We run internal transport for steel works under contract and build our own handling equipment.
Billets and plate now wait for a crane between bays, so we need a powered flat cart on rails.

1. Carry 20 t, standing on as little as 1.5 m along the track by 1.0 m across. Its centre may lie 200 mm along and 100 mm across from the deck's centre. Longer loads spread over the deck.
2. Travel both ways at any speed up to 20 m/min, on track level within 0.3 %, moving for up to a quarter of each hour, in trips of up to 80 m.
3. Fit our track: gauge 1,435 mm, 24 kg/m rails with 51 mm heads, flangeways 50 mm wide and 30 mm deep. Leave 40 mm clear above rail level over the 110 mm cable duct midway between the rails. The duct's lid lies 6 mm below rail level and may be drilled.
4. Take power from the two rails: 36 V AC between them, up to 42 V unloaded. The cart must never bridge them.
5. Deck top at most 500 mm above the rail, flat, at least 3.6 m by 1.9 m. Whole cart within 4.5 m by 2.5 m.
6. One person on foot commands it by a corded or wireless hand control, only one live at a time. Provide a stop control on each side and a warning before it moves.
7. Stop within 0.4 m of the command ending, fully loaded at full speed. Survive a full-speed run into the track's end; supply the end stops.
8. Work indoors at 0 to 40 °C in dust and mill scale. Rail contacts and motor must be changeable with the cart on its track.
9. Weigh at most 6 t empty, lift by crane, and be towable when dead.
10. We build 60 a year. We have fabrication, machining (largest milling table 2 m), sheet metal, wiring and paint shops, and suppliers for castings, forgings, mouldings, gears, extrusions, springs, electronics and heat treatment.

# The design

## What 20 t does to four wheels

I estimate 5.0 t for the cart, so 25 t or 245 kN rolls. Centred, each wheel carries 61 kN. The permitted offsets add 196 × 0.2 / (2 × 2.8) = 7.0 kN and 196 × 0.1 / (2 × 1.486) = 6.6 kN: 75 kN at worst with all four bearing. I take a tenth of that, 7.5 kN, as side thrust.

Rolling resistance is about 3.6 kN (just under 1.5 %) and the slope adds 0.7 kN: 4.3 kN. Reaching 20 m/min in 1.5 s needs another 25 t × 0.224 m/s² = 5.6 kN, so starting takes 9.9 kN.

A 350 mm wheel on the 31 mm flat of the rail head sees 0.418 × √(75,000 × 206,000 / (31 × 175)) = 705 MPa. That asks for a forged wheel hardened to 350 HB. Its flange is 22 mm deep.

## Low deck, live rails, crooked frame

| Choice | Option | At the brief's limits | Result |
|---|---|---|---|
| Beams | On top of the wheels | 500 − 372 − 19 leaves about 100 mm of depth: 200 MPa, 12 mm of sag | loses |
| | Box beam astride the wheels | 381 mm deep with the deck at 450: 26 MPa, 0.4 mm | chosen |
| Driven axle | One rigid shaft, four bearings | 0.5 mm of error over a wheel's 189 mm bearing spacing is 3.9 mm at the other wheel; about 50 MPa of extra reversing bending | loses |
| | A motor for each wheel | Two reducers, two brakes, speeds to match | loses |
| | Two wheel shafts and a floating middle shaft | Gear couplings take the error | chosen |
| Insulation | Under the bearing housings | Shafts stay live, so couplings need it too | loses |
| | Inside each wheel | Two bushes a wheel | chosen |

**Beams.** Webs of 25.4 mm stand 92 mm either side of the rail's centre, between 280 mm flanges. A short load gives 111 kN × 2.8 m / 4, plus 5 for own weight: 83 kN m. Over the wheels the webs are only 99 mm deep, and 75 kN × 132 mm gives 54 MPa. Strength would allow thinner plate; I accept the mass.

**Deck.** Seven cross beams at 400 mm pitch carry 19 mm plate. Under 131 kPa it sees 39 MPa, taken as simply supported over 381 mm. A cross beam takes 131 kPa × 0.4 m × 1.0 m = 52 kN; its 330 × 19 mm web alone would see about 30 MPa.

**Seats.** The frame is too long for the mill. The 16 housing seats are machined first and welded in a jig, the four of one wheel together. A 1.9 mm shim on each is changed to level and square the wheel.

**Insulation.** Flanged laminate bushes separate the wheel's 190 mm bore from a 170 mm hub. Pressure is 75,000 / (170 × 59) = 7.5 MPa. Six M10 screws and a ring clamp them. Scale packed across the bushes' 6 mm flanges would find bare steel on both sides, so the hub's flange, the ring and the wheel's recesses are coated with insulating resin; tread, fits and clamped faces stay bare.

## One motor turning both front wheels

- **Needed at the axle:** 4.3 kN × 0.175 m = 750 N m running, 1,730 N m starting.
- **Given:** 2.2 kW at 1,500 rpm is 14 N m. Through 67/17 × 79/18 × 85/18 = 81.7 at 86 % that makes 980 N m, or 1,960 N m at twice the current. Speed is 20.2 m/min.
- **Grip:** with the load offset to the rear, the driven wheels carry 109 kN. At 0.15 friction they hold 16 kN, against 11.2 kN of peak pull.
- **Last gear pair:** 1,960 / 0.1005 = 19.5 kN. On module 3 and 45 mm of face, 19,500 / (45 × 3 × 0.30) = 480 MPa at the pinion's root, hence case-hardened teeth.
- **Couplings:** rated 3,500 N m.

The reducer hangs on the middle shaft. Two links hold it against turning, with 1,990 / 0.370 = 5.4 kN between them, and also place the shaft sideways. A jaw coupling joins it to the foot-mounted motor, which is lined up by shims and slots.

## Current from the rail to the motor

At full power the motor draws about 75 A (2,750 W at 36 V). The capacitors charge in pulses, so I allow 125 A in the rails. Each rail has two 40 × 40 mm copper-graphite brushes of 150 A. A spring presses each with 0.73 N/mm × 80 mm = 58 N, and still 29 N after 40 mm of wear. Brass holders sit on 50 mm of laminate.

At 42 V the bridge charges the capacitors to 42 × √2 − 1.4 = 58 V. So the controller is a 24 to 72 V type, and the brake chopper acts at 61 V, below the capacitors' 63 V.

The control box hangs on the right beam between the axles. Power and signal cables cross that beam in separate ducts, with rubber bushes at the plates. The panel's wires have folded slack, so it can be laid down in front of the box.

## Stopping, and failing to stop

The ramp takes 0.336 m/s × 1.5 s / 2 = 0.25 m; with reaction time I expect 0.29 m. The spring-applied 16 N m brake holds 16 × 81.7 / 0.175 = 7.5 kN. Magnets on the duct trip a limit sensor 400 mm before the buffer. A full-speed run-in carries 1.41 kJ. Two rubber buffers of 1 kJ each would give about 50 mm, in which a motor still pulling at its peak adds 11.2 kN × 0.05 m = 0.56 kJ: 1.97 of 2 kJ, with no room for uneven sharing. So the buffers are of cellular polyurethane, 160 mm across and 200 mm long, and each takes 2 kJ at 40 kN in 100 mm, where the limit magnets end. Taken as linear, the pair gives 59 mm, or 75 mm against the motor: 1.41 + 11.2 × 0.075 = 2.25 of 4 kJ. If one wheel meets its buffer 20 mm late, the pair still takes 2 × (1 + 0.8²) = 3.28 kJ in 100 mm, against 1.41 + 11.2 × 0.1 = 2.53 kJ. With their strikers they cost 114 mm more travel at each end than the rubber ones.

## Making sixty a year

| Pieces | Material | Process | What it asks of the shape |
|---|---|---|---|
| Deck, beams, ribs, links | S355 | laser cut; frame welded | three plate thicknesses |
| Posts, ducts | S355 | sawn box section | square ends |
| Seats | S355 | sawn, milled | finished before welding |
| Wheels | 42CrMo4 | drop forged, turned, hardened | symmetrical web |
| Shafts | 42CrMo4 | turned, ground | centre holes |
| Housings, 480 a year | ductile iron | cast, machined | one casting for all eight places |
| Gear case | cast iron | sand cast, milled | seats bored in one set-up |
| Gears, pinions | 16MnCr5 | hobbed, case hardened, ground | hob run-out |
| Hubs, covers | C45 | turned | few chuckings |
| Insulation | phenolic laminate | turned or milled | plain sections |
| Brush holders | brass | milled | all cuts from the front |
| Box shell and panel | DC01 | laser cut, shell bent | bend radius 3 mm |
| Heat sink | 6063-T6 | extruded, sawn | constant section |

Motor, brake, bearings, seals, flexible coupling halves, buffers, brushes and most electrical parts are bought.

## Building it and opening it again

Weld and paint the frame. Build the wheels, reducer and driven axle on the bench. Fit the collectors, then raise the axles from below onto their seats. Brushes go in through 140 × 200 mm windows in the outer webs. Links, then motor, go in through the flush deck hatch. The box follows. Brushes and motor come out the same ways.

## Against the brief

1. **20 t:** static strength met with all wheels bearing, at most 54 MPa in the frame against S355's 345. Fatigue of welds and wheel shafts isn't shown and must be worked out.
2. **Speed and duty:** 20.2 m/min at rated motor speed is only 1 % over the need. Full load at the DC link's lowest 35 V is still to be worked out, and the gear ratio changed if it falls short. At quarter duty the rectifier's 150 W averages 38 W and heats its sink by about 45 K; to be tested.
3. **Track:** met; flanges take 22 of 30 mm in depth and about 32 of 50 mm in width, with 50 mm clear over the duct where 40 is asked.
4. **Power, no bridging:** met in layout, but not yet against packed scale; test every wheel's insulation.
5. **Size:** met. Deck 4.0 × 2.2 m at 450 mm; 4,068 mm long over the lamps.
6. **Control:** missed in the stops, as the weak spots say; the rest is met. A key selects pendant or radio; each side has a stop button; lamps and buzzer warn for 1 s.
7. **Stopping:** 0.29 m expected, to be tested. Buffer energy met by calculation, with 2.25 of 4 kJ used even while the motor still pulls. That case is to be tested, as is the end stops' hold on the rails. They bolt through the rail webs, so the floor there must be opened 80 mm deep. The buyer must be asked for that and for drilled rails; the bolts are not worked out yet.
8. **Environment and access:** seals fitted, dust to be tested. At 40 °C the sink averages 85 °C: rectifier and capacitors must be checked against that, or the sink enlarged. Brush and motor access met.
9. **Mass, lifting, towing:** 5.0 t of 6 t, to be weighed. Towing met, with 60 mm towing eyes and a hand release on the brake. Four M20 ring threads serve for lifting. In the deck alone they would be just under one diameter deep, so 12.7 mm plates are welded under it there and tapped with it, for 19 + 12.7 = 31.7 mm of thread. With two of four bearing, each takes 25 kN, and more with the slings' slope; rings and deck need a sum for that, then a proof test.
10. **60 a year:** the processes fit the shops, and no milled piece nears the 2 m table; the hours a cart takes are not worked out.

Weak spots, all open:

- Conductive scale could bridge the 6 mm laminate flanges, so they need cleaning. The resin on the steel beside them helps but can chip, and the wheels are still to be tested packed with scale. Before release the joints need covers or wider laminate flanges.
- There is no suspension; a dip in the rail unloads a wheel. A neighbour can then carry 245 / 2 + 196 × 0.1 / 1.486 = 136 kN, for which frame, wheels and rail must be calculated.
- Speed is open loop and sags under load, which the sum named in point 2 must settle.
- The stop loop has one channel, and its level needs assessing. The buttons sit only about 260 mm above the rail. The loop must get a second, monitored channel through to contactor and brake, and each side a stop bar that a knee or foot can push. Still to be worked out are the level; second contacts in buttons, pendant and radio, and the relay that watches them; a second contactor and its room in the box; and the bars' stroke, return, switches and cables.
- The buffers slow 25 t at up to 0.336 × √(800,000 / 25,000) = 1.9 m/s², and a cart with only 1 t on it at 3.9 m/s². Friction of 0.15 holds just 1.5 m/s², so an unlashed load can slide. At 0.15 friction and a full rebound the load slides about (2 × 0.336)² / (2 × 0.15 × 9.81) = 0.15 m; loads that this could drop must be lashed, which the buyer has yet to agree to.
- One 6207 bearing in the reducer sees 19.5 × 70/105 + 6.3 × 27.5/105 = 14.6 kN at peak, or 15.2 kN with the teeth's radial push, about its static rating. A 6307 must replace it, with larger seats in the case.
- Reducer work needs the cart lifted, and the 80 kg hatch needs a hoist; ask the buyer whether both are at hand.

The model that follows has neither the second stop channel nor the stop bars. Please don't release it for building until both are in it and the other open points are closed.

design.py (build123d, millimetres) builds the pieces and their assembly, and ends with product, the parts list, where each made piece names the folder of its shop programs. Its other words: bodies: what moves as one, the first standing still; joins: how the copies of a body hold; joints: a tree, each at 0 in the pose drawn; lifts_off: kept on by its weight, or free to be pulled out; stops: copies that meet at the end of a range; couples: gears, screws, belts and cables; followers: pushed along until they touch; springs: their two ends; cables: drawn only; order: each copy with the way it comes from, and how far; show: about six seconds of the product at work; stands: false if it is held, hung or bolted down; mounted: what a wall, door or bench holds; carries: the load of its use; yearly: how many are made in a year; spec: the ratings, loads, sizes and flows of such a product; drives: what moves each axis; tools: tool points with their payload; tolerances: datums, sizes and fits that matter, by piece. Part 1 of 4:

FILE: design.py
"""Rail transfer cart for 20 t, fed with 36 V through its two rails and driven by a DC motor on one axle.

x runs across the track, y along it, z upward. Heights of the cart are counted from the rail top.
"""
from math import acos, cos, degrees, pi, radians, sin, tan

from build123d import *


# ---------------------------------------------------------------- Track
GAUGE = 1435
RAIL_H, RAIL_HEAD, RAIL_FOOT, RAIL_WEB = 107, 51, 92, 11  # light rail of 24 kg/m
RAIL_HEAD_H, RAIL_FOOT_H, RAIL_CORNER = 26, 8, 10
RAIL_L = 7500  # one length out of the 70 to 80 m that a transformer feeds
RAIL_X = (GAUGE + RAIL_HEAD) / 2
STRIP_W = 110  # the covered duct between the rails
TRAVEL, OVERRUN = 1700, 400  # to either buffer's striker; a limit sensor trips one overrun earlier, and the cart stops in 290
MAGNET_L, MAGNET_T = OVERRUN + 100, 6  # a tripped sensor stays over its magnet until the buffer is fully pressed
MAGNET_SCREWS, MAGNET_HEAD = [(0, -200), (0, 200)], 13.44
STOP_L, STOP_W, STOP_H, STOP_CHEEKS = 200, 44, 230, 84
# A pair stops 25 t from 20 m/min in 59, or in 75 against the motor, with 30 kN each. The striker passes the flange; a plate of 6 would bend round its nose.
BUFFER_D, BUFFER_L, BUFFER_PLATE, STRIKER_PLATE, STRIKER_L = 160, 200, 6, 20, 44
BUFFER_STUD, BUFFER_STUD_L = 12, 30
STOP_BOLTS, STOP_BOLT_Z = (95, 165), -60

# ---------------------------------------------------------------- Frame
THIN, MEDIUM, THICK = 12.7, 19.05, 25.4  # plate stock
EDGE_BREAK = 0.5  # on the plates whose cut edges a hand meets
DECK_W, DECK_L, DECK_Z = 2200, 4000, 450
UNDER = DECK_Z - MEDIUM
FACE_Z, TIP_Z, TAPER_L = DECK_Z - 165, DECK_Z - 118, 300  # lower edge of the end face
INSIDE_X, INSIDE_Y = DECK_W / 2 - THIN, DECK_L / 2 - THIN
LAMP_X, LAMP_Z, LAMP_D = 700, 372, 65
CLEARANCE = 50
WHEELBASE, WHEEL_D = 2800, 350
AXLE_Y, AXLE_Z = WHEELBASE / 2, WHEEL_D / 2

CROSS_PITCH = 400
CROSS_Y = [k * CROSS_PITCH for k in range(-3, 4)]
SEAM_Y, ROOT_GAP = (CROSS_Y[0], CROSS_Y[4]), 2  # the deck's three plates meet over cross beams
HATCH_X, HATCH_Y, HATCH_GAP, HATCH_CORNER = (-365, 489), -1630, 3, 12
TONGUE_X = 0  # right of it the hatch runs on to the end cross beam, over motor and brake; so it goes in one way only
HATCH_EYES, HATCH_LEDGE = 600, 16  # two tapped holes for eye bolts; width of its bearing
DOUBLER_L, DOUBLER_W, DOUBLER_INSET = 780, 160, 10  # under the hatch's free edge

WEB_OFFSET, FLANGE_W = 92, 280  # box beam over each rail
BAY_X, FLANK_X = RAIL_X - WEB_OFFSET - THICK / 2, RAIL_X + WEB_OFFSET + THICK / 2
WEB_BOTTOM, WEB_TOP = CLEARANCE + THICK, UNDER - THICK
BOX_INSIDE, FORK_W, SNIPE, NOTCH_PLAY = 2 * WEB_OFFSET - THICK, 130, 20, 2
VENT_D, VENT_Z = 60, 345
COLLECTOR_Y, FORK_Y, END_RIB_Y = 1105, 1010, 1640
DIAPHRAGM_Y = [-1000, *CROSS_Y[1:-1], 1000]
WINDOW_Z, WINDOW_W, WINDOW_H = 195, 140, 200  # in the outer webs; the brushes are changed through it
CROSS_FLANGE_W, CROSS_BOTTOM = 120, WEB_BOTTOM + THICK
HAND_HOLE_X, HAND_HOLE_Z, HAND_HOLE_D = 190, 260, 140
STRINGER_Z, END_STRINGER_Z, END_STRINGER_X = 250, 300, 320
RIB_ROOT_Z, RIB_TIP_Z, RIB_TOE = 180, 340, 30
LIFT_X, LIFT_Z, LIFT_D = 965, 335, 60  # eyes for lashing and towing
SLING_X, SLING_Y, SLING_D, SLING_PLATE = 1030, 1140, 20, 70  # four threads for swivel hoist rings, each through the deck and a square plate under it
BUSH_D, BUSH_BORE, BUSH_BARB = 50, 40, 0.8  # cable ways
POWER_X, POWER_Z, SIGNAL_X, SIGNAL_Z = 400, 295, 560, 355
BRAKE_WAY_Y, LAMP_WAY_Y = -1480, 1900
DUCT_W, DUCT_H, DUCT_WALL, DUCT_R, DUCT_L, DUCT_Y = 250, 50, 6, 12, 226, 200
TRIM_T, TRIM_LEG, TRIM_GRIP = 2, 6, 0.3  # edge trim on the ducts' ends
SENSOR_X, SENSOR_OFFSET, SENSOR_D, SENSOR_L, SENSOR_NUT_H = 35, 38, 18, 80, 4
SENSOR_Y = CROSS_Y[-1] - SENSOR_OFFSET
MAGNET_Y = SENSOR_Y + TRAVEL - OVERRUN + MAGNET_L / 2  # its near end trips the sensor

# ---------------------------------------------------------------- Hanging frame
SHELF_X, SHELF_FRONT, SHELF_BACK = (-372, 453), -1908, -1550
POST_W, POST_DEEP, POST_WALL, POST_R = 110, 70, 6, 9
POST_X, POST_Y = (-312, 393), -1865
END_CROSS_Y, END_CROSS_Z = -POST_Y - POST_DEEP / 2 - MEDIUM / 2, 290
DRIVE_STRINGER_X = (HATCH_X[0] + HATCH_GAP + HATCH_LEDGE - THICK / 2, HATCH_X[1] - HATCH_GAP - HATCH_LEDGE + THICK / 2)
LEG_Y, SHELF_EAR = (-1720, -1600), 10  # the two legs that carry the shelf's back
SHELF_NOTCH_X, SHELF_NOTCH_Y, DRAIN_D = (-165, 80), -1778, 14
BASE_L, BASE_W, BASE_H = 180, 40, 38
BASE_TAP, SHIM_W, SHIM_T = 22, 50, 1  # the motor is lined up on the reducer by the slots in its feet and by shims

# ---------------------------------------------------------------- Wheelsets
BEARING_FIT, COUPLING_FIT, WHEEL_FIT, GEAR_FITS = 0.02, 0.07, 0.09, (0.07, 0.05, 0.04)  # interference, on the shaft
KEY_FIT = 0.03  # a key's seat is this much narrower (P9)
SLIDE_FIT, SEAL_FIT, PILOT_FIT, LEAD_IN, CENTRE_DEPTH = 0.1, 0.1, 0.05, 1, 4.5  # clearance off the shaft; chamfer; centre holes
WHEEL_W, WHEEL_FLANGE_D = 100, 394
FLANGE_ROOT, FLANGE_TIP, FLANGE_R = -32, -35, 4  # a wheelset has 15 of play in the gauge
ROOT_R, TIP_R, WHEEL_WEB, WHEEL_BORE = 8, 6, 60, 190
RECESS_D = (252, 264)
HUB_D, HUB_FLANGE_D, HUB_NOSE_D, CLAMP_GAP = 170, 230, 110, 0.3
INSULATION_D, INSULATION_T = 240, 6
CLAMP_Z = WHEEL_WEB / 2 + INSULATION_T
CLAMP_PCD, CLAMP_SCREWS, CLAMP_TAP = 140, 6, 20
WHEEL_SEAT_D, COLLAR_D, AXLE_D, COUPLING_SEAT_D = 85, 100, 70, 60
COUPLING_X, COUPLING_D, COUPLING_T, COUPLING_HUB_D, COUPLING_L = 300, 180, 20, 100, 90
COUPLING_PCD, COUPLING_BOLTS, PILOT_L = 150, 6, 3
# Gear couplings let each driven wheel run in its own two bearings; the middle shaft floats between them, and only the torque links place it.
SLEEVE_D, SLEEVE_BORE, SLEEVE_L, SLEEVE_LIP = 120, 100, 70, 8
CROWN_HUB_D, CROWN_HUB_L, CROWN_AT, CROWN_W, COUPLING_GAP = 84, 80, 45, 16, 8
MIDDLE_END = COUPLING_X - COUPLING_GAP
MIDDLE_SHOULDER = MIDDLE_END - CROWN_HUB_L

# Bearings and seals as bore, outside, width; keys to DIN 6885 as width, height, length, depth in shaft and in hub.
AXLE_BEARING, WHEEL_SEAL, COVER_SEAL = (80, 140, 33), (COLLAR_D, 120, 12), (AXLE_D, 90, 10)
WHEEL_KEY, COUPLING_KEY, SEAT_KEY = (22, 14, 90, 9, 5.4), (18, 11, 70, 7, 4.4), (20, 12, 80, 6, 6.4)

HOUSING_W, HOUSING_R, HOUSING_WALL, BEARING_AT = 60, 88, 14.5, 16
HOUSING_Z = WEB_OFFSET - HOUSING_W / 2  # from the wheel's middle
SEAT_FACE, LUG_END, LUG_T, CORNER_CUT, LUG_R = 100, -125, 28, 70, 14
SEAT_BOLT_AT, SEAT_KEY_AT, KEY_SLOT_L, LUG_FLAT_TO = -106, -15, 98, -76
SEAT_END, SEAT_T = 65, 30
SEAT_SHIM = 1.9  # changed for thinner or thicker sheet, up to 3.42, to level and square each wheel on the welded frame
NOTCH_Y, NOTCH_Z, NOTCH_R = AXLE_Y - SEAT_FACE - SEAT_SHIM - SEAT_T, AXLE_Z + SEAT_FACE + SEAT_SHIM + SEAT_T, 25
COVER_D, COVER_T, COVER_PCD, COVER_SCREWS, COVER_TAP, SPIGOT_BORE = 174, 12, 158, 4, 16, 124
BEARING_Z, NIPPLE_R = HOUSING_Z + BEARING_AT, 54
BEARING_FLOAT = 0.5  # to each cover, which takes the thrust; one jig holds the four seats of a wheel while they are welded
SPIGOT_L = HOUSING_W - BEARING_AT - AXLE_BEARING[2] - BEARING_FLOAT
SHAFT_END = BEARING_Z + AXLE_BEARING[2] + 2
CAST_DRAFT, CAST_STOCK = 1.5, 3

# ---------------------------------------------------------------- Reducer, 81.7 : 1, hung on the driven axle
REDUCER_X, REDUCER_TILT = -66, 24
# Stages from the axle to the motor: module, wheel teeth, pinion teeth, and the faces of wheel and pinion.
STAGES = [(3, 67, 17, (-40, 5), (-42, 7)), (2, 79, 18, (10, 40), (8, 42)), (1.5, 85, 18, (-22, -2), (-24, 0))]
PRESSURE_ANGLE, BACKLASH, ROOT_FILLET = 20, 0.12, (0.3, 0.4)  # the fillets of wheels and pinions in modules
CENTRES = [sum(m * (big + small) / 2 for m, big, small, *_ in STAGES[:k]) for k in range(4)]
GEAR_BEARINGS = [(65, 100, 18), (35, 72, 17), (25, 52, 15), (20, 47, 14)]  # 6013, 6207, 6205, 6204
OUTPUT_SEAL, INPUT_SEAL = (65, 85, 10), (20, 35, 7)
GEAR_SEATS, GEAR_HUBS = (75, 43, 30), (0, 62, 46)
GEAR_KEYS = [(20, 12, 40, 7.5, 4.9), (12, 8, 28, 5, 3.3), (8, 7, 25, 4, 3.3)]
GEAR_KEY_Z = (-18, 25, -8)
OUTPUT_COLLAR_D, INPUT_NECK_D, PINION_EDGE = 82, 23, 0.5
SUPPORT_RINGS, SUPPORT_T = {"Second support ring": (25, 35), "Input support ring": (20, 28)}, 2  # shoulders for the bearings of the two slim pinions
INPUT_END_D, INPUT_SHOULDER, INPUT_KEY = 19, 84, (6, 6, 25, 3.5, 2.8)
ROOM, CASE_WALL, BOSS_Z, BOSS_WALL, BOSS_DRAFT = 44, 10, 77, 11, 3  # half widths
ROOM_R, ROOM_FILLET, CASE_FILLET, FOOT_R = (110, 89, 73, 34), 5, 6, 2.5  # the room round each shaft; cast radii
BORE_FLOAT, RELIEF, RELIEF_STEP, SEAL_Z, SEAL_LIP = 0.1, 2, 5, 72.5, 3
LUG_OFFSET, CASE_LUG_R, CASE_LUG_Z, SPOT_FACE, SPINE_W, SPINE_Z = 11, 12, 56, 21.5, 12, 66
CASE_SCREW_AT = [(0, 86), (0, 141), (0, 180), (0, -141), (0, -86), (1, 80), (1, -80), (2, 70), (2, -70), (3, -55)]  # shaft, angle
DOWEL_AT, DOWEL_D, DOWEL_L, CASE_TAP = [(0, -113), (3, 55)], 8, 24, 17
DOWEL_SUNK, DOWEL_POSITION = DOWEL_L / 2 + 1, 0.05  # depth of the dowels' holes; the zone that holds each hole's axis
DIAMOND_PLAY, DIAMOND_LAND, DIAMOND_W = 0.03, 1.5, 6  # the second dowel's head takes up 0.08 either way along the line of the dowels
PLUGS, PLUG_BOSS_R, PLUG_Z = [(-37, 84), (232, 53), (174, -50)], 14, 58  # drain, level, breather; the highest wheel dips 13 deep
EAR_X, EAR_R, LINK_L, LINK_R, LINK_LEAN, LINK_HOLE, TORQUE_LUG_W = 372, 24, 165, 22, 30, 16.5, 70
EAR_Y, EAR_Z = -AXLE_Y - EAR_X * cos(radians(REDUCER_TILT)), AXLE_Z + EAR_X * sin(radians(REDUCER_TILT))
ANCHOR_Y, ANCHOR_Z = EAR_Y - LINK_L * sin(radians(LINK_LEAN)), EAR_Z - LINK_L * cos(radians(LINK_LEAN))

# ---------------------------------------------------------------- Motor, coupling and brake
JAW_D, JAW_HUB_L, JAW_GAP, JAW_L, JAW_BORE, JAW_ANGLE, SPIDER_W = 55, 30, 18, 16, 28, 30, 14  # jaw coupling, size 24
MOTOR_D, MOTOR_L, MOTOR_H, MOTOR_NOSE = 172, 270, 112, 8  # with the shaft height and hole pattern of IEC 60072 frame 112M
FOOT_ACROSS, FOOT_ALONG, FOOT_Z, FOOT_T, FOOT_SLOT = 190, 140, 146, 14, (16, 12)
MOTOR_EYE_Z, MOTOR_EYE_D, MOTOR_EYE_BORE = 150, 36, 20  # lifting eye
MOTOR_SHAFT_D, MOTOR_JOURNAL_D, MOTOR_KEY, ARMATURE_D, SHIELD_T = 24, 30, (8, 7, 25, 4, 3.3), 122, 22
TERMINAL_BOX, TERMINAL_AT, MOTOR_GLAND_L, MOTOR_GLAND_PITCH = (60, 64, 90), (96, 47, FOOT_Z), 22, 30
BRAKE_D, BRAKE_L, BRAKE_PCD, BRAKE_BORE, BRAKE_KEY = 128, 57.4, 112, 20, (6, 6, 16, 3.5, 2.8)
BRAKE_FLANGE, BRAKE_DISC, BRAKE_HUB_D, BRAKE_HUB_L, BRAKE_LEAD_Z, AIR_GAP = 9, 9, 34, 20, 45, 0.4
RELEASE_AT, RELEASE_Z, RELEASE_R, RELEASE_TURN = 210, 42, 134, 8  # hand release: it points forward and down, under the end plate
STIRRUP_R, STIRRUP_T, STIRRUP_W, STIRRUP_PIN, RELEASE_BALL = 66, 5, 12, 6, 20
GUARD_W, GUARD_L, GUARD_TAB_W, GUARD_EDGE, FACE_PCD, FACE_TAP = 62, 90, 46, 11, 130, 17  # on the holes of an IEC B14 face
MOTOR_FACE = INPUT_SHOULDER + 2 * JAW_HUB_L + JAW_GAP + MOTOR_NOSE  # from the reducer's joint face
MOTOR_Y, MOTOR_Z = -AXLE_Y - CENTRES[3] * cos(radians(REDUCER_TILT)), AXLE_Z + CENTRES[3] * sin(radians(REDUCER_TILT))
BASE_X, SHELF_Z = REDUCER_X + MOTOR_FACE + FOOT_Z, MOTOR_Z - MOTOR_H - SHIM_T - BASE_H
FOOT_HOLES = [(BASE_X + a * FOOT_ALONG / 2, MOTOR_Y + b * FOOT_ACROSS / 2) for b in (-1, 1) for a in (-1, 1)]

# ---------------------------------------------------------------- Collectors
BRUSH, BRUSH_L, BRUSH_PLAY, SPRING_POCKET = 40, 130, 0.4, 12
BRUSH_RANGE, BRUSH_RAMP, RAMP_H = (-45, 15), 20, 4  # 40 of wear; angle and height of the ramps that take a rail joint
SPRING_D, SPRING_WIRE, SPRING_COILS, SPRING_FREE, SPRING_L = 32, 2.2, 12, 150, 70  # 58 N on the rail, 29 N on a worn brush
INSULATOR_W, INSULATOR_Z, INSULATOR_T, INSULATOR_TAP = 150, (85, 220), 50, 20
INSULATOR_SCREWS, INSULATOR_SINK = [(x, z) for z in (120, 200) for x in (-54, 54)], (22, 28)  # sunk, well clear of the live holder
HOLDER_W, HOLDER_Z, HOLDER_COVER_T, HOLDER_COVER_TOP = 76, (20, 215), 6.35, 185
SPRING_ROOM_W, SPRING_ROOM_Z, SPRING_ROOM_R, LEAD_SLOT = 46, 150, 6.5, 12.7
ROOF_Z, CHANNEL = BRUSH_L - SPRING_POCKET + SPRING_L, BRUSH + BRUSH_PLAY
BRUSH_AT = BOX_INSIDE / 2 - INSULATOR_T  # from the holder's back to the rail's middle
HOLDER_DEEP = BRUSH_AT + CHANNEL / 2
HOLDER_SCREWS, HOLDER_COVER_SCREWS = ([(x, z) for z in zs for x in (-30, 30)] for zs in ((100, 140), (120, 170)))
HOLDER_SINK, HOLDER_TAP = (11, 7), 14
BRUSH_STOP_Z, POST_SCREWS, CABLE_LUG_L, CABLE_LUG_T, CABLE_LUG_D = 65, [(-26, 202), (26, 202)], 38, 3, 12
LEAD_WAY_Y = COLLECTOR_Y + POST_SCREWS[1][0]

# ---------------------------------------------------------------- Control box: x along the cart, y up, z out of its back
SHEET, RIM_T, PLATE_T, BEND_R = 2.28, THIN, 6.35, 3
PAD, PAD_L, PAD_PITCH, PAD_TAP, PAD_Z = 40, 150, 110, 26, 180
BOX_L, BOX_H, BOX_DEEP, BOX_Y, BOX_Z, RIM_W, BOX_PAD_Y = 1160, 250, 152, -200, 200, 20, 535
BOX_SCREWS = [(x, PAD_Z - BOX_Z + y * PAD_PITCH / 2) for x in (-BOX_PAD_Y, BOX_PAD_Y) for y in (-1, 1)]
GASKET_T, GASKET_SQUEEZED, SPACER_D, RIM_TAP = 6, 4, 10, 8  # spacers set the foam's squeeze; the threads are blind
RING_T, RING_SQUEEZED = 1.25, 1  # flat seals under fittings and glands
CORDS, CORD_SEAT = {10: 2, 5: 1.5}, 1.4  # O-ring round each screw through the box's back, in a countersink so many cords deep
PANEL_Z = BOX_DEEP + RIM_T + GASKET_SQUEEZED
PANEL_SCREWS = [(x * (BOX_L - RIM_W) / 10, y * (BOX_H - RIM_W) / 2) for x in range(-5, 6) for y in (-1, 1)] + [(x * (BOX_L - RIM_W) / 2, 0) for x in (-1, 1)]
GLAND_Y, POWER_GLAND, SIGNAL_GLAND = POWER_Z - BOX_Z, 20, 16  # their caps point into the box, where they are tightened
GLANDS = {POWER_GLAND: (25, 26, 9, 26, 6), SIGNAL_GLAND: (19, 22, 8, 22, 5)}  # flats, height, thread; the nut's flats and height
POWER_GLANDS, SIGNAL_GLANDS = ([y - BOX_Y + (k - (count - 1) / 2) * pitch for k in range(count)] for y, count, pitch in ((-DUCT_Y, 6, 42), (DUCT_Y, 7, 35)))
PLATE_L, PLATE_Y, PLATE_TOP = 1110, (-100, 76), SHEET + PLATE_T
MODULE_FOOT, MODULE_FOOT_T, STUD_H = 14, 6.5, 10
# Bought modules: width, length, height, and their terminals.
BREAKER = (76, 130, 70, [(27, 48), (9, 48), (-9, 48), (-27, 48), (18, -48), (-18, -48)])
FUSE = (36, 70, 45, [(-9, -25), (9, -25), (0, 25)])
RECTIFIER = (48, 86, 28, [(-13, -28), (-13, 0), (13, -28), (13, 10)])
CAPACITOR = (64, 64, 81, [(0, -13), (0, 13)])
CONTACTOR = (56, 50, 60, [(-8, 14), (8, -13), (20, 4)])
RESISTOR = (98, 46, 26, [(-38, 0), (38, 0)])
CONTROLLER = (130, 140, 50, [(-45, -53), (-45, -27), (-45, 32), (-12, 42), (50, -20), (50, -50), (-25, -14), (-10, 0)])
CONVERTER = (76, 36, 30, [(-15, 8), (28, -8)])
RECEIVER = (76, 36, 35, [(26, 0), (-26, 0)])
BREAKER_AT, SWITCH_SHAFT_D, SWITCH_SOCKET = (-475, -12), 8, 15
SINK_AT, SINK_L, SINK_H, SINK_BASE, SINK_TAP = (-340, -12), 150, 32, 8, 13  # outside the box, behind the rectifier
FINS, FIN_T, FIN_PITCH, SCREW_FIN, SCREW_FIN_T, SINK_SCREW_Y = 15, 3, 14, 3, 12, 60
SINK_SCREWS = [(x * SCREW_FIN * FIN_PITCH, y * SINK_SCREW_Y) for x in (-1, 1) for y in (-1, 1)]
MODULES = {"Breaker": (BREAKER, [BREAKER_AT]), "Fuse holder": (FUSE, [(-405, 20)]), "Rectifier": (RECTIFIER, [SINK_AT]), "Contactor": (CONTACTOR, [(-240, -52)]),
           "Precharge resistor": (RESISTOR, [(-240, 34)]), "Capacitor": (CAPACITOR, [(-150 + k * 85, -52) for k in range(4)]), "Braking resistor": (RESISTOR, [(90, 34)]),
           "Speed controller": (CONTROLLER, [(240, -12)]), "Converter": (CONVERTER, [(365, 42)]), "Receiver": (RECEIVER, [(475, 42)])}
BOARD_AT, BOARD_W, BOARD_H, BOARD_T, STANDOFF_H = (415, -47), 200, 100, 1.6, 10
BOARD_HOLES = [(x, y) for x in (-95, 0, 95) for y in (-28, 28)]
HEADER_Y, HEADER_W, HEADER_H, HEADER_FLOOR, POLE_PITCH, LEAD_PLUG_H = 42, 8.6, 12, 3.7, 5.08, 22  # keyed headers along both long edges
LATCH, LATCH_Z = 0.4, 6  # a plug's bead and its height in the socket
# Each header's x, its edge of the board, and its poles.
HEADERS = {"front lamp": (-88, 1, 2), "brake": (-71, 1, 2), "front limit": (-54, 1, 2), "motor heat": (-37, 1, 2), "left stop": (-20, 1, 2), "rear limit": (-3, 1, 2),
           "rear lamp": (14, 1, 2), "supply": (34, 1, 2), "radio": (70, 1, 7), "contactor": (-88, -1, 2), "controller": (-60, -1, 6),
           "buzzer": (-32, -1, 2), "key": (-12, -1, 3), "ready lamp": (8, -1, 2), "start": (25, -1, 2), "right stop": (42, -1, 2),
           "pendant": (72, -1, 6)}
POLE_COUNTS = sorted({poles for *_, poles in HEADERS.values()})
DEVICE_D, DEVICE_HOLE, DEVICE_L, BEZEL_D, BEZEL_H, NUT_H, DEVICE_DEEP, BUTTON_STROKE = 22, 22.3, 16, 29.5, 11, 6, 42, 5  # IEC 60947-5-1
DEVICES = {"Main switch": BREAKER_AT, "Meter": (330, 55), "Buzzer": (395, 55), "Ready lamp": (455, 55), "Stop button": (520, 55), "Aerial": (270, -45),
           "Speed dial": (335, -45), "Key switch": (395, -45), "Start button": (455, -45), "Pendant socket": (520, -45)}
SWITCHES = {"Stop button": 47, "Start button": 52, "Key switch": 45}  # depth with the contacts
DEPTHS = {**SWITCHES, "Aerial": DEVICE_L}  # the aerial is all in its dome outside the panel, and only its stud passes
PLUG_D, PLUG_H, PLUG_L = 20, 22, 30
STATION, STATION_H, STATION_BASE, STATION_WALL, STATION_BLOCK, STATION_SCREWS = 68, 53, 30, 2.5, 30, [(-27, -20), (27, 20)]  # second stop button
STATION_X, STATION_Y, STATION_Z, BRACKET_W, BRACKET_Z = -995, 110, 275, 90, 230
TRAY_Y, TRAY_Z, TRAY_L, TRAY_DEEP, TRAY_BACK, TRAY_LIP, TRAY_PADS, TRAY_T, TRAY_R = 600, 72, 360, 150, 183, 40, 160, 3.42, 4
PENDANT, REMOTE, PENDANT_AT, REMOTE_AT, CORD_GRIP_L = (190, 62, 55), (150, 48, 40), (50, -27), (0, 32), 20

# ---------------------------------------------------------------- Cables
POWER_CABLE, PIGTAIL, SIGNAL_CABLE, PENDANT_CABLE, WIRE = 11, 5, 6, 8, 4  # outside diameters
BEND, LANE, LAYER, MERGE_X, PIGTAIL_TOP = 3.6, 7, 12, 300, 290  # bend radius in diameters; offsets from a bush's middle
ARCH_Z, SIGNAL_ARCH_Z, DROP = (129, 140, 151, 162), 82, 18  # levels in the control box; straight length behind a fitting
COIL_INSET, COIL_PITCH, COIL_CORNERS = 10, 8.5, 15  # the pendant's lead of 3.5 m, coiled in the tray

CLEAR = {3: 3.4, 4: 4.5, 5: 5.5, 6: 6.6, 8: 9, 10: 11, 12: 13.5, 20: 22}  # clearance holes
PITCH = {3: 0.5, 4: 0.7, 5: 0.8, 6: 1, 8: 1.25, 10: 1.5, 12: 1.75, 16: 2, 20: 2.5}
FLATS = {8: (13, 5.3, 0), 12: (18, 7.5, 10.8), 16: (24, 10, 14.8), 20: (30, 12.5, 18)}  # across flats, bolt head, nut
CAPS = {4: (7, 3), 5: (8.5, 4), 6: (10, 5), 8: (13, 6), 10: (16, 8), 20: (30, 17)}  # head, key
WASHER, SPRING_WASHER = (10.5, 20, 2), (8.1, 12.7, 2)  # bore, outside, thickness
UP = (Align.CENTER, Align.CENTER, Align.MIN)
DOWN = (Align.CENTER, Align.CENTER, Align.MAX)
LOWER, UPPER = 0, -1  # a plate's faces, sorted along z


# ================================================================ Sketches and features that pieces share
def polar(r, angle, x=0):
    return x + r * cos(radians(angle)), r * sin(radians(angle))


def bolt_circle(pcd, count):
    """Holes that straddle the x axis, where the keyway lies."""
    return [polar(pcd / 2, (k + 0.5) * 360 / count) for k in range(count)]


def outline(*corners, plane=Plane.XY):
    """A sketch through corners (x, y), or (x, y, radius) where the corner is rounded."""
    with BuildSketch(plane) as sketch:
        Polygon(*[c[:2] for c in corners], align=None)
        for x, y, radius in (c for c in corners if len(c) == 3):
            fillet(sketch.vertices().sort_by_distance((x, y, 0))[0], radius)
    return sketch.sketch


def mirrored(*corners):
    """Corners of a right half, followed by those of the left half."""
    return [*corners, *[(-c[0], *c[1:]) for c in reversed(corners)]]


def half_section(*corners):
    """The sketch of a turned piece, from corners (diameter, z) or (diameter, z, radius)."""
    return outline(*[(d / 2, *rest) for d, *rest in corners], plane=Plane.XZ)


def ring_section(bore, outside, start, end, edge=LEAD_IN):
    """A ring with all four edges chamfered."""
    a, b = bore + 2 * edge, outside - 2 * edge
    return half_section((bore, start + edge), (a, start), (b, start), (outside, start + edge), (outside, end - edge), (b, end), (a, end), (bore, end - edge))


def shaft_section(start, *steps, edge=LEAD_IN):
    """A shaft from steps (diameter, end); each rising edge has a lead-in, each end a centre hole of 60 degrees."""
    mouth = 2 * CENTRE_DEPTH * tan(radians(30))
    sizes, corners = [0, *[d for d, _ in steps], 0], [(0, start + CENTRE_DEPTH), (mouth, start)]
    for k, (d, end) in enumerate(steps):
        first, last = (edge * (d - other > 2 * edge) for other in (sizes[k], sizes[k + 2]))
        corners += [(d - 2 * first, start), (d, start + first), (d, end - last), (d - 2 * last, end)]
        start = end
    return half_section(*dict.fromkeys(corners), (mouth, start), (0, start - CENTRE_DEPTH))


def sector(inner, outer, angles, width):
    """Ring sectors of one angular width."""
    with BuildSketch() as sketch:
        for a in angles:
            Polygon((0, 0), *[polar(2 * outer, a + k * width / 2) for k in (-1, 0, 1)], align=None)
        Circle(outer, mode=Mode.INTERSECT)
        Circle(inner, mode=Mode.SUBTRACT)
    return sketch.sketch


def holes(places, d):
    """Through holes along z."""
    with Locations(*places):
        Hole(d / 2)


def blind_holes(places, d, top, depth, align=DOWN):
    with Locations(*[(x, y, top) for x, y in places]):
        Cylinder(d / 2, depth, align=align, mode=Mode.SUBTRACT)


def core_hole(d, pitch=None):
    return round(d - (pitch or PITCH[d]), 1)


def tapped_holes(places, d, top, depth):
    """Blind threads, each with three pitches of core hole under it."""
    for size, deep in ((d, depth), (core_hole(d), depth + 3 * PITCH[d])):
        blind_holes(places, size, top, deep)


def cord_seats(places, d):
    """Countersinks in z = 0 for the O-rings round screws of diameter d."""
    deep = CORD_SEAT * CORDS[d]
    with Locations(*places):
        Cone(d / 2, d / 2 + deep, deep, align=DOWN, mode=Mode.SUBTRACT)


def key_plane(d, key, z):
    """The floor of a shaft's keyway, which lies toward +x."""
    return Plane(origin=(d / 2 - key[3], 0, z), x_dir=(0, 0, 1), z_dir=(1, 0, 0))


def shaft_keyway(d, key, z):
    with BuildSketch(key_plane(d, key, z)) as slot:
        SlotOverall(key[2], key[0] - KEY_FIT)
    extrude(slot.sketch, amount=key[1], mode=Mode.SUBTRACT)


def hub_keyway(d, key):
    Box(d / 2 + key[4], key[0], 4 * WHEEL_W, align=(Align.MIN, Align.CENTER, Align.CENTER), mode=Mode.SUBTRACT)


def hexagon(flats, z, height):
    with BuildSketch(Plane.XY.offset(z)) as sketch:
        RegularPolygon(flats / 2, 6, major_radius=False)
    extrude(sketch.sketch, amount=height)


def hex_socket(flats, top, depth):
    with BuildSketch(Plane.XY.offset(top)) as sketch:
        RegularPolygon(flats / 2, 6, major_radius=False)
    extrude(sketch.sketch, amount=-depth, mode=Mode.SUBTRACT)


# ================================================================ Frame: plates lie flat, on z = 0
def break_edges(plate, faces=(LOWER, UPPER), free=lambda at: True):
    """Chamfers the edges of a plate's faces whose middles lie free; edges that are welded stay square."""
    flats = plate.faces().sort_by(Axis.Z)
    chamfer([edge for face in faces for edge in flats[face].edges() if free(edge.center())], EDGE_BREAK)


def hatch_corners(gap, x=0, y=0):
    """The hatch's opening, less a gap all round, seen from (x, y): from its right back corner round the tongue to its left back corner."""
    left, right, back, edge, tongue, front = HATCH_X[0] + gap, HATCH_X[1] - gap, SEAM_Y[0] - gap, HATCH_Y + gap, TONGUE_X + gap, gap - END_CROSS_Y
    return [(u - x, v - y, HATCH_CORNER) for u, v in ((right, back), (right, front), (tongue, front), (tongue, edge), (left, edge), (left, back))]


def make_front_deck():
    """Open toward the seam, where the hatch lies."""
    front, back = -DECK_L / 2 - SEAM_Y[0], -ROOT_GAP / 2
    with BuildPart() as deck:
        extrude(outline((-DECK_W / 2, front), (DECK_W / 2, front), (DECK_W / 2, back), (HATCH_X[1], back), *hatch_corners(0, y=SEAM_Y[0])[1:-1],
                        (HATCH_X[0], back), (-DECK_W / 2, back)), amount=MEDIUM)
        break_edges(deck, [UPPER])
    return deck.part


MIDDLE_DECK_Y, REAR_DECK_Y = sum(SEAM_Y) / 2, (SEAM_Y[1] + ROOT_GAP / 2 + DECK_L / 2) / 2


def deck_plate(length, sling_y):
    with BuildPart() as deck:
        Box(DECK_W, length, MEDIUM, align=UP)
        holes(mirrored((SLING_X, sling_y)), SLING_D)
        break_edges(deck, [UPPER])
    return deck.part


def make_middle_deck():
    return deck_plate(SEAM_Y[1] - SEAM_Y[0] - ROOT_GAP, -SLING_Y - MIDDLE_DECK_Y)


def make_rear_deck():
    return deck_plate(DECK_L / 2 - SEAM_Y[1] - ROOT_GAP / 2, SLING_Y - REAR_DECK_Y)


def make_sling_plate():
    """Welded under the deck, then tapped together with it."""
    with BuildPart() as plate:
        Box(SLING_PLATE, SLING_PLATE, THIN, align=UP)
        holes([(0, 0)], SLING_D)
    return plate.part


DOUBLER_AT = (sum(HATCH_X) / 2, HATCH_Y + HATCH_GAP + DOUBLER_INSET + DOUBLER_W / 2)


def hatch_centre():
    """Where hatch and doubler balance. The eyes lie to either side of it, so that the hatch hangs level."""
    plate = outline(*hatch_corners(HATCH_GAP)).face()
    shares = plate.area * MEDIUM, DOUBLER_L * DOUBLER_W * THIN
    centre = (plate.center(CenterOf.MASS) * shares[0] + Vector(DOUBLER_AT) * shares[1]) / sum(shares)
    return round(centre.X), round(centre.Y)


HATCH_AT, HATCH_HOLES = hatch_centre(), mirrored((HATCH_EYES / 2, 0))


def make_hatch():
    with BuildPart() as hatch:
        extrude(outline(*hatch_corners(HATCH_GAP, *HATCH_AT)), amount=MEDIUM, dir=(0, 0, 1))
        break_edges(hatch)
        holes(HATCH_HOLES, 12)
    return hatch.part


def make_hatch_doubler():
    with BuildPart() as doubler:
        with BuildSketch():
            RectangleRounded(DOUBLER_L, DOUBLER_W, HATCH_CORNER)
        extrude(amount=THIN)
        holes([(HATCH_AT[0] + x - DOUBLER_AT[0], HATCH_AT[1] + y - DOUBLER_AT[1]) for x, y in HATCH_HOLES], CLEAR[12])
    return doubler.part


def make_end_plate():
    with BuildPart() as plate:
        extrude(outline(*mirrored((DECK_W / 2 - TAPER_L, FACE_Z), (DECK_W / 2, TIP_Z), (DECK_W / 2, UNDER))), amount=THIN)
        break_edges(plate, free=lambda at: at.Y < UNDER - EDGE_BREAK)
        holes([(LAMP_X, LAMP_Z)], DEVICE_HOLE)
    return plate.part


def make_side_plate():
    with BuildPart() as plate:
        extrude(outline(*mirrored((INSIDE_Y, TIP_Z), (INSIDE_Y, UNDER))), amount=THIN)
        break_edges(plate, free=lambda at: at.Y < UNDER - EDGE_BREAK)
    return plate.part


def plain_web():
    """Cut away at both ends for the corner housings."""
    with BuildPart() as web:
        extrude(outline(*mirrored((NOTCH_Y, WEB_BOTTOM), (NOTCH_Y, NOTCH_Z, NOTCH_R), (INSIDE_Y, NOTCH_Z), (INSIDE_Y, WEB_TOP))), amount=THICK)
        break_edges(web, free=lambda at: WEB_BOTTOM + EDGE_BREAK < at.Y < NOTCH_Z + EDGE_BREAK)
        with BuildSketch():
            with Locations(*mirrored((DUCT_Y, POWER_Z + NOTCH_PLAY / 2))):
                RectangleRounded(DUCT_W + NOTCH_PLAY, DUCT_H + NOTCH_PLAY, DUCT_R)
        extrude(amount=THICK, mode=Mode.SUBTRACT)
    return web.part


def make_beam_web():
    """The outer web, with a window in front of each collector."""
    with BuildPart() as web:
        add(plain_web())
        with BuildSketch():
            with Locations(*mirrored((COLLECTOR_Y, WINDOW_Z))):
                RectangleRounded(WINDOW_W, WINDOW_H, NOTCH_R)
        extrude(amount=THICK, mode=Mode.SUBTRACT)
        break_edges(web, free=lambda at: abs(abs(at.X) - COLLECTOR_Y) < WINDOW_W / 2 + EDGE_BREAK)
    return web.part


def make_inner_web():
    """Carries the collectors, and lets the cables through."""
    with BuildPart() as web:
        add(plain_web())
        holes(mirrored((LEAD_WAY_Y, POWER_Z), (LAMP_WAY_Y, SIGNAL_Z)), BUSH_D)
        holes(mirrored(*[(COLLECTOR_Y + y, z) for y, z in INSULATOR_SCREWS]), 10)
    return web.part


def make_top_flange():
    with BuildPart() as flange:
        Box(2 * INSIDE_Y, FLANGE_W, THICK, align=UP)
        break_edges(flange, [LOWER], lambda at: abs(at.X) < INSIDE_Y - EDGE_BREAK)
    return flange.part


def make_bottom_flange():
    """Forked at both ends round collector and wheel."""
    half, fork = FLANGE_W / 2, FORK_W / 2
    with BuildPart() as flange:
        extrude(outline(*mirrored((NOTCH_Y, -half), (NOTCH_Y, -fork), (FORK_Y, -fork, SNIPE), (FORK_Y, fork, SNIPE), (NOTCH_Y, fork), (NOTCH_Y, half))), amount=THICK)
        break_edges(flange)
    return flange.part


def diaphragm_outline(bottom):
    """Its corners clear the fillet welds inside the box."""
    x = BOX_INSIDE / 2
    return outline(*mirrored((x - SNIPE, bottom), (x, bottom + SNIPE), (x, WEB_TOP - SNIPE), (x - SNIPE, WEB_TOP)))


def make_diaphragm():
    with BuildPart() as plate:
        extrude(diaphragm_outline(WEB_BOTTOM), amount=THIN)
        holes([(0, VENT_Z)], VENT_D)
    return plate.part


def make_end_diaphragm():
    with BuildPart() as plate:
        extrude(diaphragm_outline(NOTCH_Z), amount=THIN)
    return plate.part


def cross_outline(bottom):
    """Notched under the top flanges of both main beams."""
    x, z = RAIL_X - FLANGE_W / 2 - NOTCH_PLAY, WEB_TOP - NOTCH_PLAY
    return outline(*mirrored((BAY_X, bottom), (BAY_X, z), (x, z), (x, UNDER)))


def make_cross_web():
    with BuildPart() as web:
        extrude(cross_outline(CROSS_BOTTOM), amount=MEDIUM)
        holes(mirrored((POWER_X, POWER_Z), (SIGNAL_X, SIGNAL_Z)), BUSH_D)
        holes(mirrored((HAND_HOLE_X, HAND_HOLE_Z)), HAND_HOLE_D)
    return web.part


def make_cross_flange():
    with BuildPart() as flange:
        Box(2 * BAY_X, CROSS_FLANGE_W, THICK, align=UP)
        break_edges(flange)
    return flange.part


def make_sensor_flange():
    with BuildPart() as flange:
        add(make_cross_flange())
        holes([(SENSOR_X, SENSOR_OFFSET)], SENSOR_D + 0.5)
    return flange.part


def make_end_cross_beam():
    with BuildPart() as web:
        extrude(cross_outline(END_CROSS_Z), amount=MEDIUM)
        break_edges(web, free=lambda at: at.Y < END_CROSS_Z + EDGE_BREAK)
        holes([(SIGNAL_X, SIGNAL_Z)], BUSH_D)
    return web.part


def make_stringer():
    half = (CROSS_PITCH - MEDIUM) / 2
    with BuildPart() as plate:
        extrude(outline(*mirrored((half, STRINGER_Z), (half, UNDER - SNIPE), (half - SNIPE, UNDER))), amount=MEDIUM)
        holes([(0, POWER_Z)], BUSH_D)
    return plate.part


END_BAY = (-END_CROSS_Y + MEDIUM / 2, CROSS_Y[0] - MEDIUM / 2)


def make_end_stringer():
    half = (END_BAY[1] - END_BAY[0]) / 2
    with BuildPart() as plate:
        extrude(outline(*mirrored((half, END_STRINGER_Z), (half, UNDER))), amount=MEDIUM)
        break_edges(plate, free=lambda at: at.Y < END_STRINGER_Z + EDGE_BREAK)
    return plate.part


def make_drive_stringer():
    """Bears the hatch, and reaches down to the shelf. Its origin lies under the driven axle."""
    front, back, leg_front, leg_back = (y + AXLE_Y for y in (*END_BAY, *LEG_Y))
    with BuildPart() as plate:
        extrude(outline((front, END_STRINGER_Z), (leg_front, END_STRINGER_Z, NOTCH_R), (leg_front, SHELF_Z), (leg_back, SHELF_Z),
                        (leg_back, END_STRINGER_Z, NOTCH_R), (back, END_STRINGER_Z), (back, UNDER), (front, UNDER)), amount=THICK)
        break_edges(plate, free=lambda at: SHELF_Z + EDGE_BREAK < at.Y < END_STRINGER_Z + EDGE_BREAK)
        holes([(BRAKE_WAY_Y + AXLE_Y, SIGNAL_Z)], BUSH_D)
    return plate.part


def rib_outline(bottom):
    """From the beam's flank, at x = 0, out to the side plate."""
    tip, x, z = INSIDE_X - FLANK_X, RAIL_X + FLANGE_W / 2 + NOTCH_PLAY - FLANK_X, WEB_TOP - NOTCH_PLAY
    return outline((0, bottom), *[(RIB_TOE, bottom)] * (bottom < RIB_TIP_Z), (tip, RIB_TIP_Z), (tip, UNDER), (x, UNDER), (x, z), (0, z))


def make_rib(bottom=RIB_ROOT_Z):
    with BuildPart() as rib:
        extrude(rib_outline(bottom), amount=MEDIUM)
    return rib.part


def make_end_rib():
    return make_rib(NOTCH_Z)


def make_box_rib():
    """Passes over the control box."""
    return make_rib(RIB_TIP_Z)


def make_lifting_rib():
    with BuildPart() as rib:
        extrude(rib_outline(RIB_ROOT_Z), amount=THICK)
        holes([(LIFT_X - FLANK_X, LIFT_Z)], LIFT_D)
    return rib.part


def box_tube(w, h, wall, r, length):
    with BuildPart() as tube:
        with BuildSketch():
            RectangleRounded(w, h, r)
            RectangleRounded(w - 2 * wall, h - 2 * wall, r - wall, mode=Mode.SUBTRACT)
        extrude(amount=length)
    return tube.part


def make_post():
    return box_tube(POST_W, POST_DEEP, POST_WALL, POST_R, UNDER - SHELF_Z)


def make_cable_duct():
    return box_tube(DUCT_W, DUCT_H, DUCT_WALL, DUCT_R, DUCT_L)


def make_shelf():
    """Bottom plate of the hanging frame, notched for the reducer. Its origin lies under the motor's axis."""
    left, right = SHELF_X
    ear = DRIVE_STRINGER_X[1] + THICK / 2 + SHELF_EAR
    front, back, notch, step = (y - MOTOR_Y for y in (SHELF_FRONT, SHELF_BACK, SHELF_NOTCH_Y, LEG_Y[0] - SHELF_EAR))
    with BuildPart() as shelf:
        extrude(outline((left, front), (right, front), (right, step, SHELF_EAR), (ear, step, SHELF_EAR), (ear, back, SHELF_EAR),
                        (SHELF_NOTCH_X[1], back, SHELF_EAR), (SHELF_NOTCH_X[1], notch, SNIPE), (SHELF_NOTCH_X[0], notch, SNIPE),
                        (SHELF_NOTCH_X[0], back, SHELF_EAR), (left, back, SHELF_EAR)), amount=THIN)
        break_edges(shelf)
        holes([(x, POST_Y - MOTOR_Y) for x in POST_X], DRAIN_D)
    return shelf.part


BASE_HOLES = [(-FOOT_ALONG / 2, 0), (FOOT_ALONG / 2, 0)]


def make_motor_base():
    with BuildPart() as bar:
        Box(BASE_L, BASE_W, BASE_H, align=UP)
        tapped_holes(BASE_HOLES, 10, BASE_H, BASE_TAP)
    return bar.part


def make_torque_lug():
    foot = SHELF_Z - ANCHOR_Z
    with BuildPart() as lug:
        extrude(outline(*mirrored((TORQUE_LUG_W / 2, foot), (LINK_R, EAR_R, LINK_R / 2))), amount=THICK)
        holes([(0, 0)], LINK_HOLE)
    return lug.part


def make_torque_link():
    """Its bolts clamp it to ear and lug, so that it has no play when the torque reverses."""
    with BuildPart() as link:
        with BuildSketch():
            SlotCenterToCenter(LINK_L, 2 * LINK_R)
        extrude(amount=THIN)
        holes(mirrored((LINK_L / 2, 0)), LINK_HOLE)
    return link.part


def make_seat():
    """The housing's shim bears on z = 0."""
    # Machined first, welded in a jig and shimmed, since the frame is larger than the mill
    with BuildPart() as seat:
        with Locations(((LUG_END + SEAT_END) / 2, 0)):
            Box(SEAT_END - LUG_END, HOUSING_W, SEAT_T, align=DOWN)
        with BuildSketch():
            with Locations((SEAT_KEY_AT, 0)):
                SlotOverall(SEAT_KEY[2], SEAT_KEY[0] - KEY_FIT)
        extrude(amount=-SEAT_KEY[3], mode=Mode.SUBTRACT)
        holes([(SEAT_BOLT_AT, 0)], 20)
    return seat.part


def make_housing_shim():
    with BuildPart() as shim:
        with BuildSketch():
            with Locations(((LUG_END + SEAT_END) / 2, 0)):
                RectangleRounded(SEAT_END - LUG_END, HOUSING_W, BEND_R)
            with Locations((SEAT_KEY_AT, 0)):
                SlotOverall(SEAT_KEY[2] + LEAD_IN, SEAT_KEY[0] + LEAD_IN, mode=Mode.SUBTRACT)
        extrude(amount=SEAT_SHIM)
        holes([(SEAT_BOLT_AT, 0)], CLEAR[20])
    return shim.part


PAD_HOLES = [(0, -PAD_PITCH / 2), (0, PAD_PITCH / 2)]


def make_pad():
    with BuildPart() as pad:
        Box(PAD, PAD_L, PAD, align=DOWN)
        tapped_holes(PAD_HOLES, 10, 0, PAD_TAP)
        cord_seats(PAD_HOLES, 10)
    return pad.part


def make_stop_bracket():
    with BuildPart() as plate:
        extrude(outline(*mirrored((BRACKET_W / 2, BRACKET_Z - STATION_Z, SHELF_EAR), (BRACKET_W / 2, UNDER - STATION_Z))), amount=THIN)
        holes(STATION_SCREWS, 4)
    return plate.part


# ================================================================ Wheelsets: z runs outward from the wheel's middle
def make_wheel():
    side, web, (floor, mouth) = WHEEL_W / 2, WHEEL_WEB / 2, RECESS_D
    with BuildPart() as wheel:
        revolve(half_section((WHEEL_BORE, LEAD_IN - web), (WHEEL_BORE + 2 * LEAD_IN, -web), (floor, -web, TIP_R), (mouth, -side),
                             (WHEEL_FLANGE_D, -side, FLANGE_R), (WHEEL_FLANGE_D, FLANGE_TIP, FLANGE_R), (WHEEL_D, FLANGE_ROOT, ROOT_R),
                             (WHEEL_D, side, TIP_R / 2), (mouth, side), (floor, web, TIP_R), (WHEEL_BORE + 2 * LEAD_IN, web), (WHEEL_BORE, web - LEAD_IN)))
    return wheel.part


def make_wheel_hub():
    side, shoulder, body, nose = WHEEL_W / 2, CLAMP_Z - CLAMP_GAP, HUB_D + WHEEL_FIT, HUB_NOSE_D - SLIDE_FIT
    e = LEAD_IN
    with BuildPart() as hub:
        revolve(half_section((WHEEL_SEAT_D, e - side), (WHEEL_SEAT_D + 2 * e, -side), (HUB_FLANGE_D - 2 * e, -side), (HUB_FLANGE_D, e - side),
                             (HUB_FLANGE_D, -CLAMP_Z), (body, -CLAMP_Z), (body, shoulder - e), (body - 2 * e, shoulder), (nose, shoulder),
                             (nose, side - e), (nose - 2 * e, side), (WHEEL_SEAT_D + 2 * e, side), (WHEEL_SEAT_D, side - e)))
        hub_keyway(WHEEL_SEAT_D, WHEEL_KEY)
        tapped_holes(bolt_circle(CLAMP_PCD, CLAMP_SCREWS), 10, shoulder, CLAMP_TAP)
    return hub.part


def make_insulating_bush():
    """Two of them, pressed and clamped, keep the live wheel off its hub."""
    body, end, e = WHEEL_BORE + WHEEL_FIT, 0.5, LEAD_IN
    with BuildPart() as bush:
        revolve(half_section((HUB_D, end + e), (HUB_D + 2 * e, end), (body - 2 * e, end), (body, end + e), (body, WHEEL_WEB / 2),
                             (INSULATION_D, WHEEL_WEB / 2), (INSULATION_D, CLAMP_Z), (HUB_D + 2 * e, CLAMP_Z), (HUB_D, CLAMP_Z - e)))
    return bush.part


def make_clamp_ring():
    with BuildPart() as ring:
        revolve(ring_section(HUB_NOSE_D, HUB_FLANGE_D, CLAMP_Z, WHEEL_W / 2))
        holes(bolt_circle(CLAMP_PCD, CLAMP_SCREWS), CLEAR[10])
    return ring.part


WHEEL_SHAFT_KEYS = [(WHEEL_SEAT_D, WHEEL_KEY, 0), (COUPLING_SEAT_D, COUPLING_KEY, COUPLING_X + COUPLING_L / 2 - RAIL_X)]
AXLE_JOURNAL = AXLE_BEARING[0] + BEARING_FIT
WHEEL_STEPS = [(AXLE_JOURNAL, -BEARING_Z), (COLLAR_D - SEAL_FIT, -WHEEL_W / 2), (WHEEL_SEAT_D + WHEEL_FIT, WHEEL_W / 2 - LEAD_IN), (AXLE_JOURNAL, SHAFT_END)]


def make_wheel_shaft():
    """Of a driven wheel; it reaches inward to its coupling."""
    joint = COUPLING_X - RAIL_X
    with BuildPart() as shaft:
        revolve(shaft_section(joint - PILOT_L, (COUPLING_SEAT_D + COUPLING_FIT, joint + COUPLING_L), (AXLE_D - SEAL_FIT, -SHAFT_END), *WHEEL_STEPS))
        for keyway in WHEEL_SHAFT_KEYS:
            shaft_keyway(*keyway)
    return shaft.part


def make_idle_shaft():
    """Each idle wheel runs by itself, in its own two bearings."""
    with BuildPart() as shaft:
        revolve(shaft_section(-SHAFT_END, *WHEEL_STEPS))
        shaft_keyway(*WHEEL_SHAFT_KEYS[0])
    return shaft.part

def make_spacer_sleeve():
    """Shut in between the hub and the outer bearing."""
    with BuildPart() as sleeve:
        revolve(ring_section(AXLE_BEARING[0], COLLAR_D - SEAL_FIT, WHEEL_W / 2, BEARING_Z))
    return sleeve.part


def make_coupling_half():
    """The rigid half of a gear coupling. The joint face lies on z = 0, and the spigot centres the sleeve."""
    e, spigot = LEAD_IN, SLEEVE_BORE - PILOT_FIT
    with BuildPart() as half:
        revolve(half_section((COUPLING_SEAT_D, e - PILOT_L), (COUPLING_SEAT_D + 2 * e, -PILOT_L), (spigot - e, -PILOT_L), (spigot, e / 2 - PILOT_L), (spigot, 0),
                             (COUPLING_D - 2 * e, 0), (COUPLING_D, e), (COUPLING_D, COUPLING_T - e),
                             (COUPLING_D - 2 * e, COUPLING_T), (COUPLING_HUB_D, COUPLING_T, 2 * e), (COUPLING_HUB_D, COUPLING_L - e),
                             (COUPLING_HUB_D - 2 * e, COUPLING_L), (COUPLING_SEAT_D + 2 * e, COUPLING_L), (COUPLING_SEAT_D, COUPLING_L - e)))
        hub_keyway(COUPLING_SEAT_D, COUPLING_KEY)
        holes(bolt_circle(COUPLING_PCD, COUPLING_BOLTS), CLEAR[12])
    return half.part


def housing_blank(stock=0):
    """The casting without its bore, parted in the middle; stock lies on both ends."""
    face, back = SEAT_FACE + CAST_STOCK, SEAT_FACE - LUG_T - CAST_STOCK
    with BuildPart() as blank:
        with BuildSketch(Plane.XY.offset(HOUSING_W / 2)) as shape:
            Circle(HOUSING_R)
            add(outline((face, LUG_END, ROOT_R / 2), (face, CORNER_CUT, ROOT_R), (CORNER_CUT, face, ROOT_R), (LUG_END, face, ROOT_R / 2),
                        (LUG_END, back, ROOT_R / 2), (0, back), (back, 0), (back, LUG_END, ROOT_R / 2)))
            fillet([v for v in shape.vertices() if abs(Vector(v).length - HOUSING_R) < 0.01 and abs(max(v.X, v.Y) - back) < 0.01], LUG_R)
        extrude(amount=HOUSING_W / 2 + stock, both=True, taper=CAST_DRAFT)
    return blank.part


SEAT_PLANES = [Plane(origin=(SEAT_FACE, 0, HOUSING_W / 2), x_dir=(0, 1, 0), z_dir=(-1, 0, 0)),
               Plane(origin=(0, SEAT_FACE, HOUSING_W / 2), x_dir=(1, 0, 0), z_dir=(0, -1, 0))]
LUG_FLAT_R = 10  # run-out of the flat under each screw head


def make_bearing_housing():
    """Corner housing, symmetric about its diagonal, so that one casting serves all eight places. The wheel lies toward -z."""
    seal, bore, e = WHEEL_SEAL[1], AXLE_BEARING[1], LEAD_IN
    with BuildPart() as housing:
        add(housing_blank())
        revolve(half_section((0, 0), (seal + 2 * e, 0), (seal, e), (seal, HOUSING_WALL), (bore, HOUSING_WALL), (bore, HOUSING_W - e),
                             (bore + 2 * e, HOUSING_W), (0, HOUSING_W)), mode=Mode.SUBTRACT)
        for plane in SEAT_PLANES:
            with BuildSketch(plane):
                Rectangle(4 * SEAT_FACE, 2 * HOUSING_W)
            extrude(amount=-2 * CAST_STOCK, mode=Mode.SUBTRACT)
            with BuildSketch(plane):
                with Locations((SEAT_KEY_AT, 0)):
                    SlotOverall(KEY_SLOT_L, SEAT_KEY[0] + SLIDE_FIT)
            extrude(amount=SEAT_KEY[4], mode=Mode.SUBTRACT)
            with BuildSketch(plane):
                with Locations((SEAT_BOLT_AT, 0)):
                    Circle(CLEAR[20] / 2)
            extrude(amount=LUG_T, mode=Mode.SUBTRACT)
        flat, start = SEAT_FACE - LUG_T - LUG_FLAT_R, LUG_END - LUG_FLAT_R
        with BuildSketch():
            SlotCenterPoint((flat, start), (flat, LUG_FLAT_TO), 2 * LUG_FLAT_R)
            SlotCenterPoint((start, flat), (LUG_FLAT_TO, flat), 2 * LUG_FLAT_R)
        extrude(amount=HOUSING_W, mode=Mode.SUBTRACT)
        tapped_holes(bolt_circle(COVER_PCD, COVER_SCREWS), 8, HOUSING_W, COVER_TAP)
    return housing.part


NIPPLE_AT = polar(NIPPLE_R, 180)


def make_blind_cover():
    """The flange bears on z = 0; the spigot holds the bearing's outer ring."""
    spigot, e = AXLE_BEARING[1] - SLIDE_FIT, LEAD_IN
    with BuildPart() as cover:
        revolve(half_section((0, 0), (SPIGOT_BORE, 0), (SPIGOT_BORE, -SPIGOT_L), (spigot - 2 * e, -SPIGOT_L), (spigot, e - SPIGOT_L), (spigot, 0),
                             (COVER_D, 0), (COVER_D, COVER_T - 2 * e), (COVER_D - 4 * e, COVER_T), (0, COVER_T)))
        holes(bolt_circle(COVER_PCD, COVER_SCREWS), CLEAR[8])
        holes([NIPPLE_AT], 10)
    return cover.part


def make_open_cover():
    shaft, bore, width = COVER_SEAL
    with BuildPart() as cover:
        add(make_blind_cover())
        revolve(half_section((0, 0), (bore + 2 * LEAD_IN, 0), (bore, LEAD_IN), (bore, width), (shaft + 4, width), (shaft + 4, COVER_T), (0, COVER_T)), mode=Mode.SUBTRACT)
    return cover.part


# ================================================================ Reducer: x runs from the axle to the input, z = 0 is the case's joint
def gear_outline(module, teeth):
    """Involute teeth, the first centred on +x."""
    pitch = module * teeth / 2
    base, tip, root = pitch * cos(radians(PRESSURE_ANGLE)), pitch + module, pitch - 1.25 * module
    involute = lambda r: tan(acos(base / r)) - acos(base / r)
    half = lambda r: degrees((pi * module / 2 - BACKLASH) / (2 * pitch) + involute(pitch) - involute(max(r, base)))
    neck = root + ROOT_FILLET[teeth in [stage[2] for stage in STAGES]] * module
    start, foot = max(base, neck), half(neck) + degrees((neck - root) / root)
    radii = [start + (tip - start) * t for t in (0, 0.08, 0.25, 0.5, 0.75, 1)]
    with BuildLine() as tooth:
        for side in (-1, 1):
            flank = Spline(*[polar(r, side * half(r)) for r in radii])
            if neck < base:
                flank = Line(polar(neck, side * half(base)), polar(base, side * half(base)))
            TangentArc(flank @ 0, polar(root, side * foot), tangent=-(flank % 0))
        ThreePointArc(*[polar(tip, side * half(tip)) for side in (-1, 0, 1)])
        ThreePointArc(polar(root, foot), polar(root, 180 / teeth), polar(root, 360 / teeth - foot))
    with BuildSketch() as sketch:
        make_face([edge.rotate(Axis.Z, k * 360 / teeth) for k in range(teeth) for edge in tooth.edges()])
    return sketch.sketch
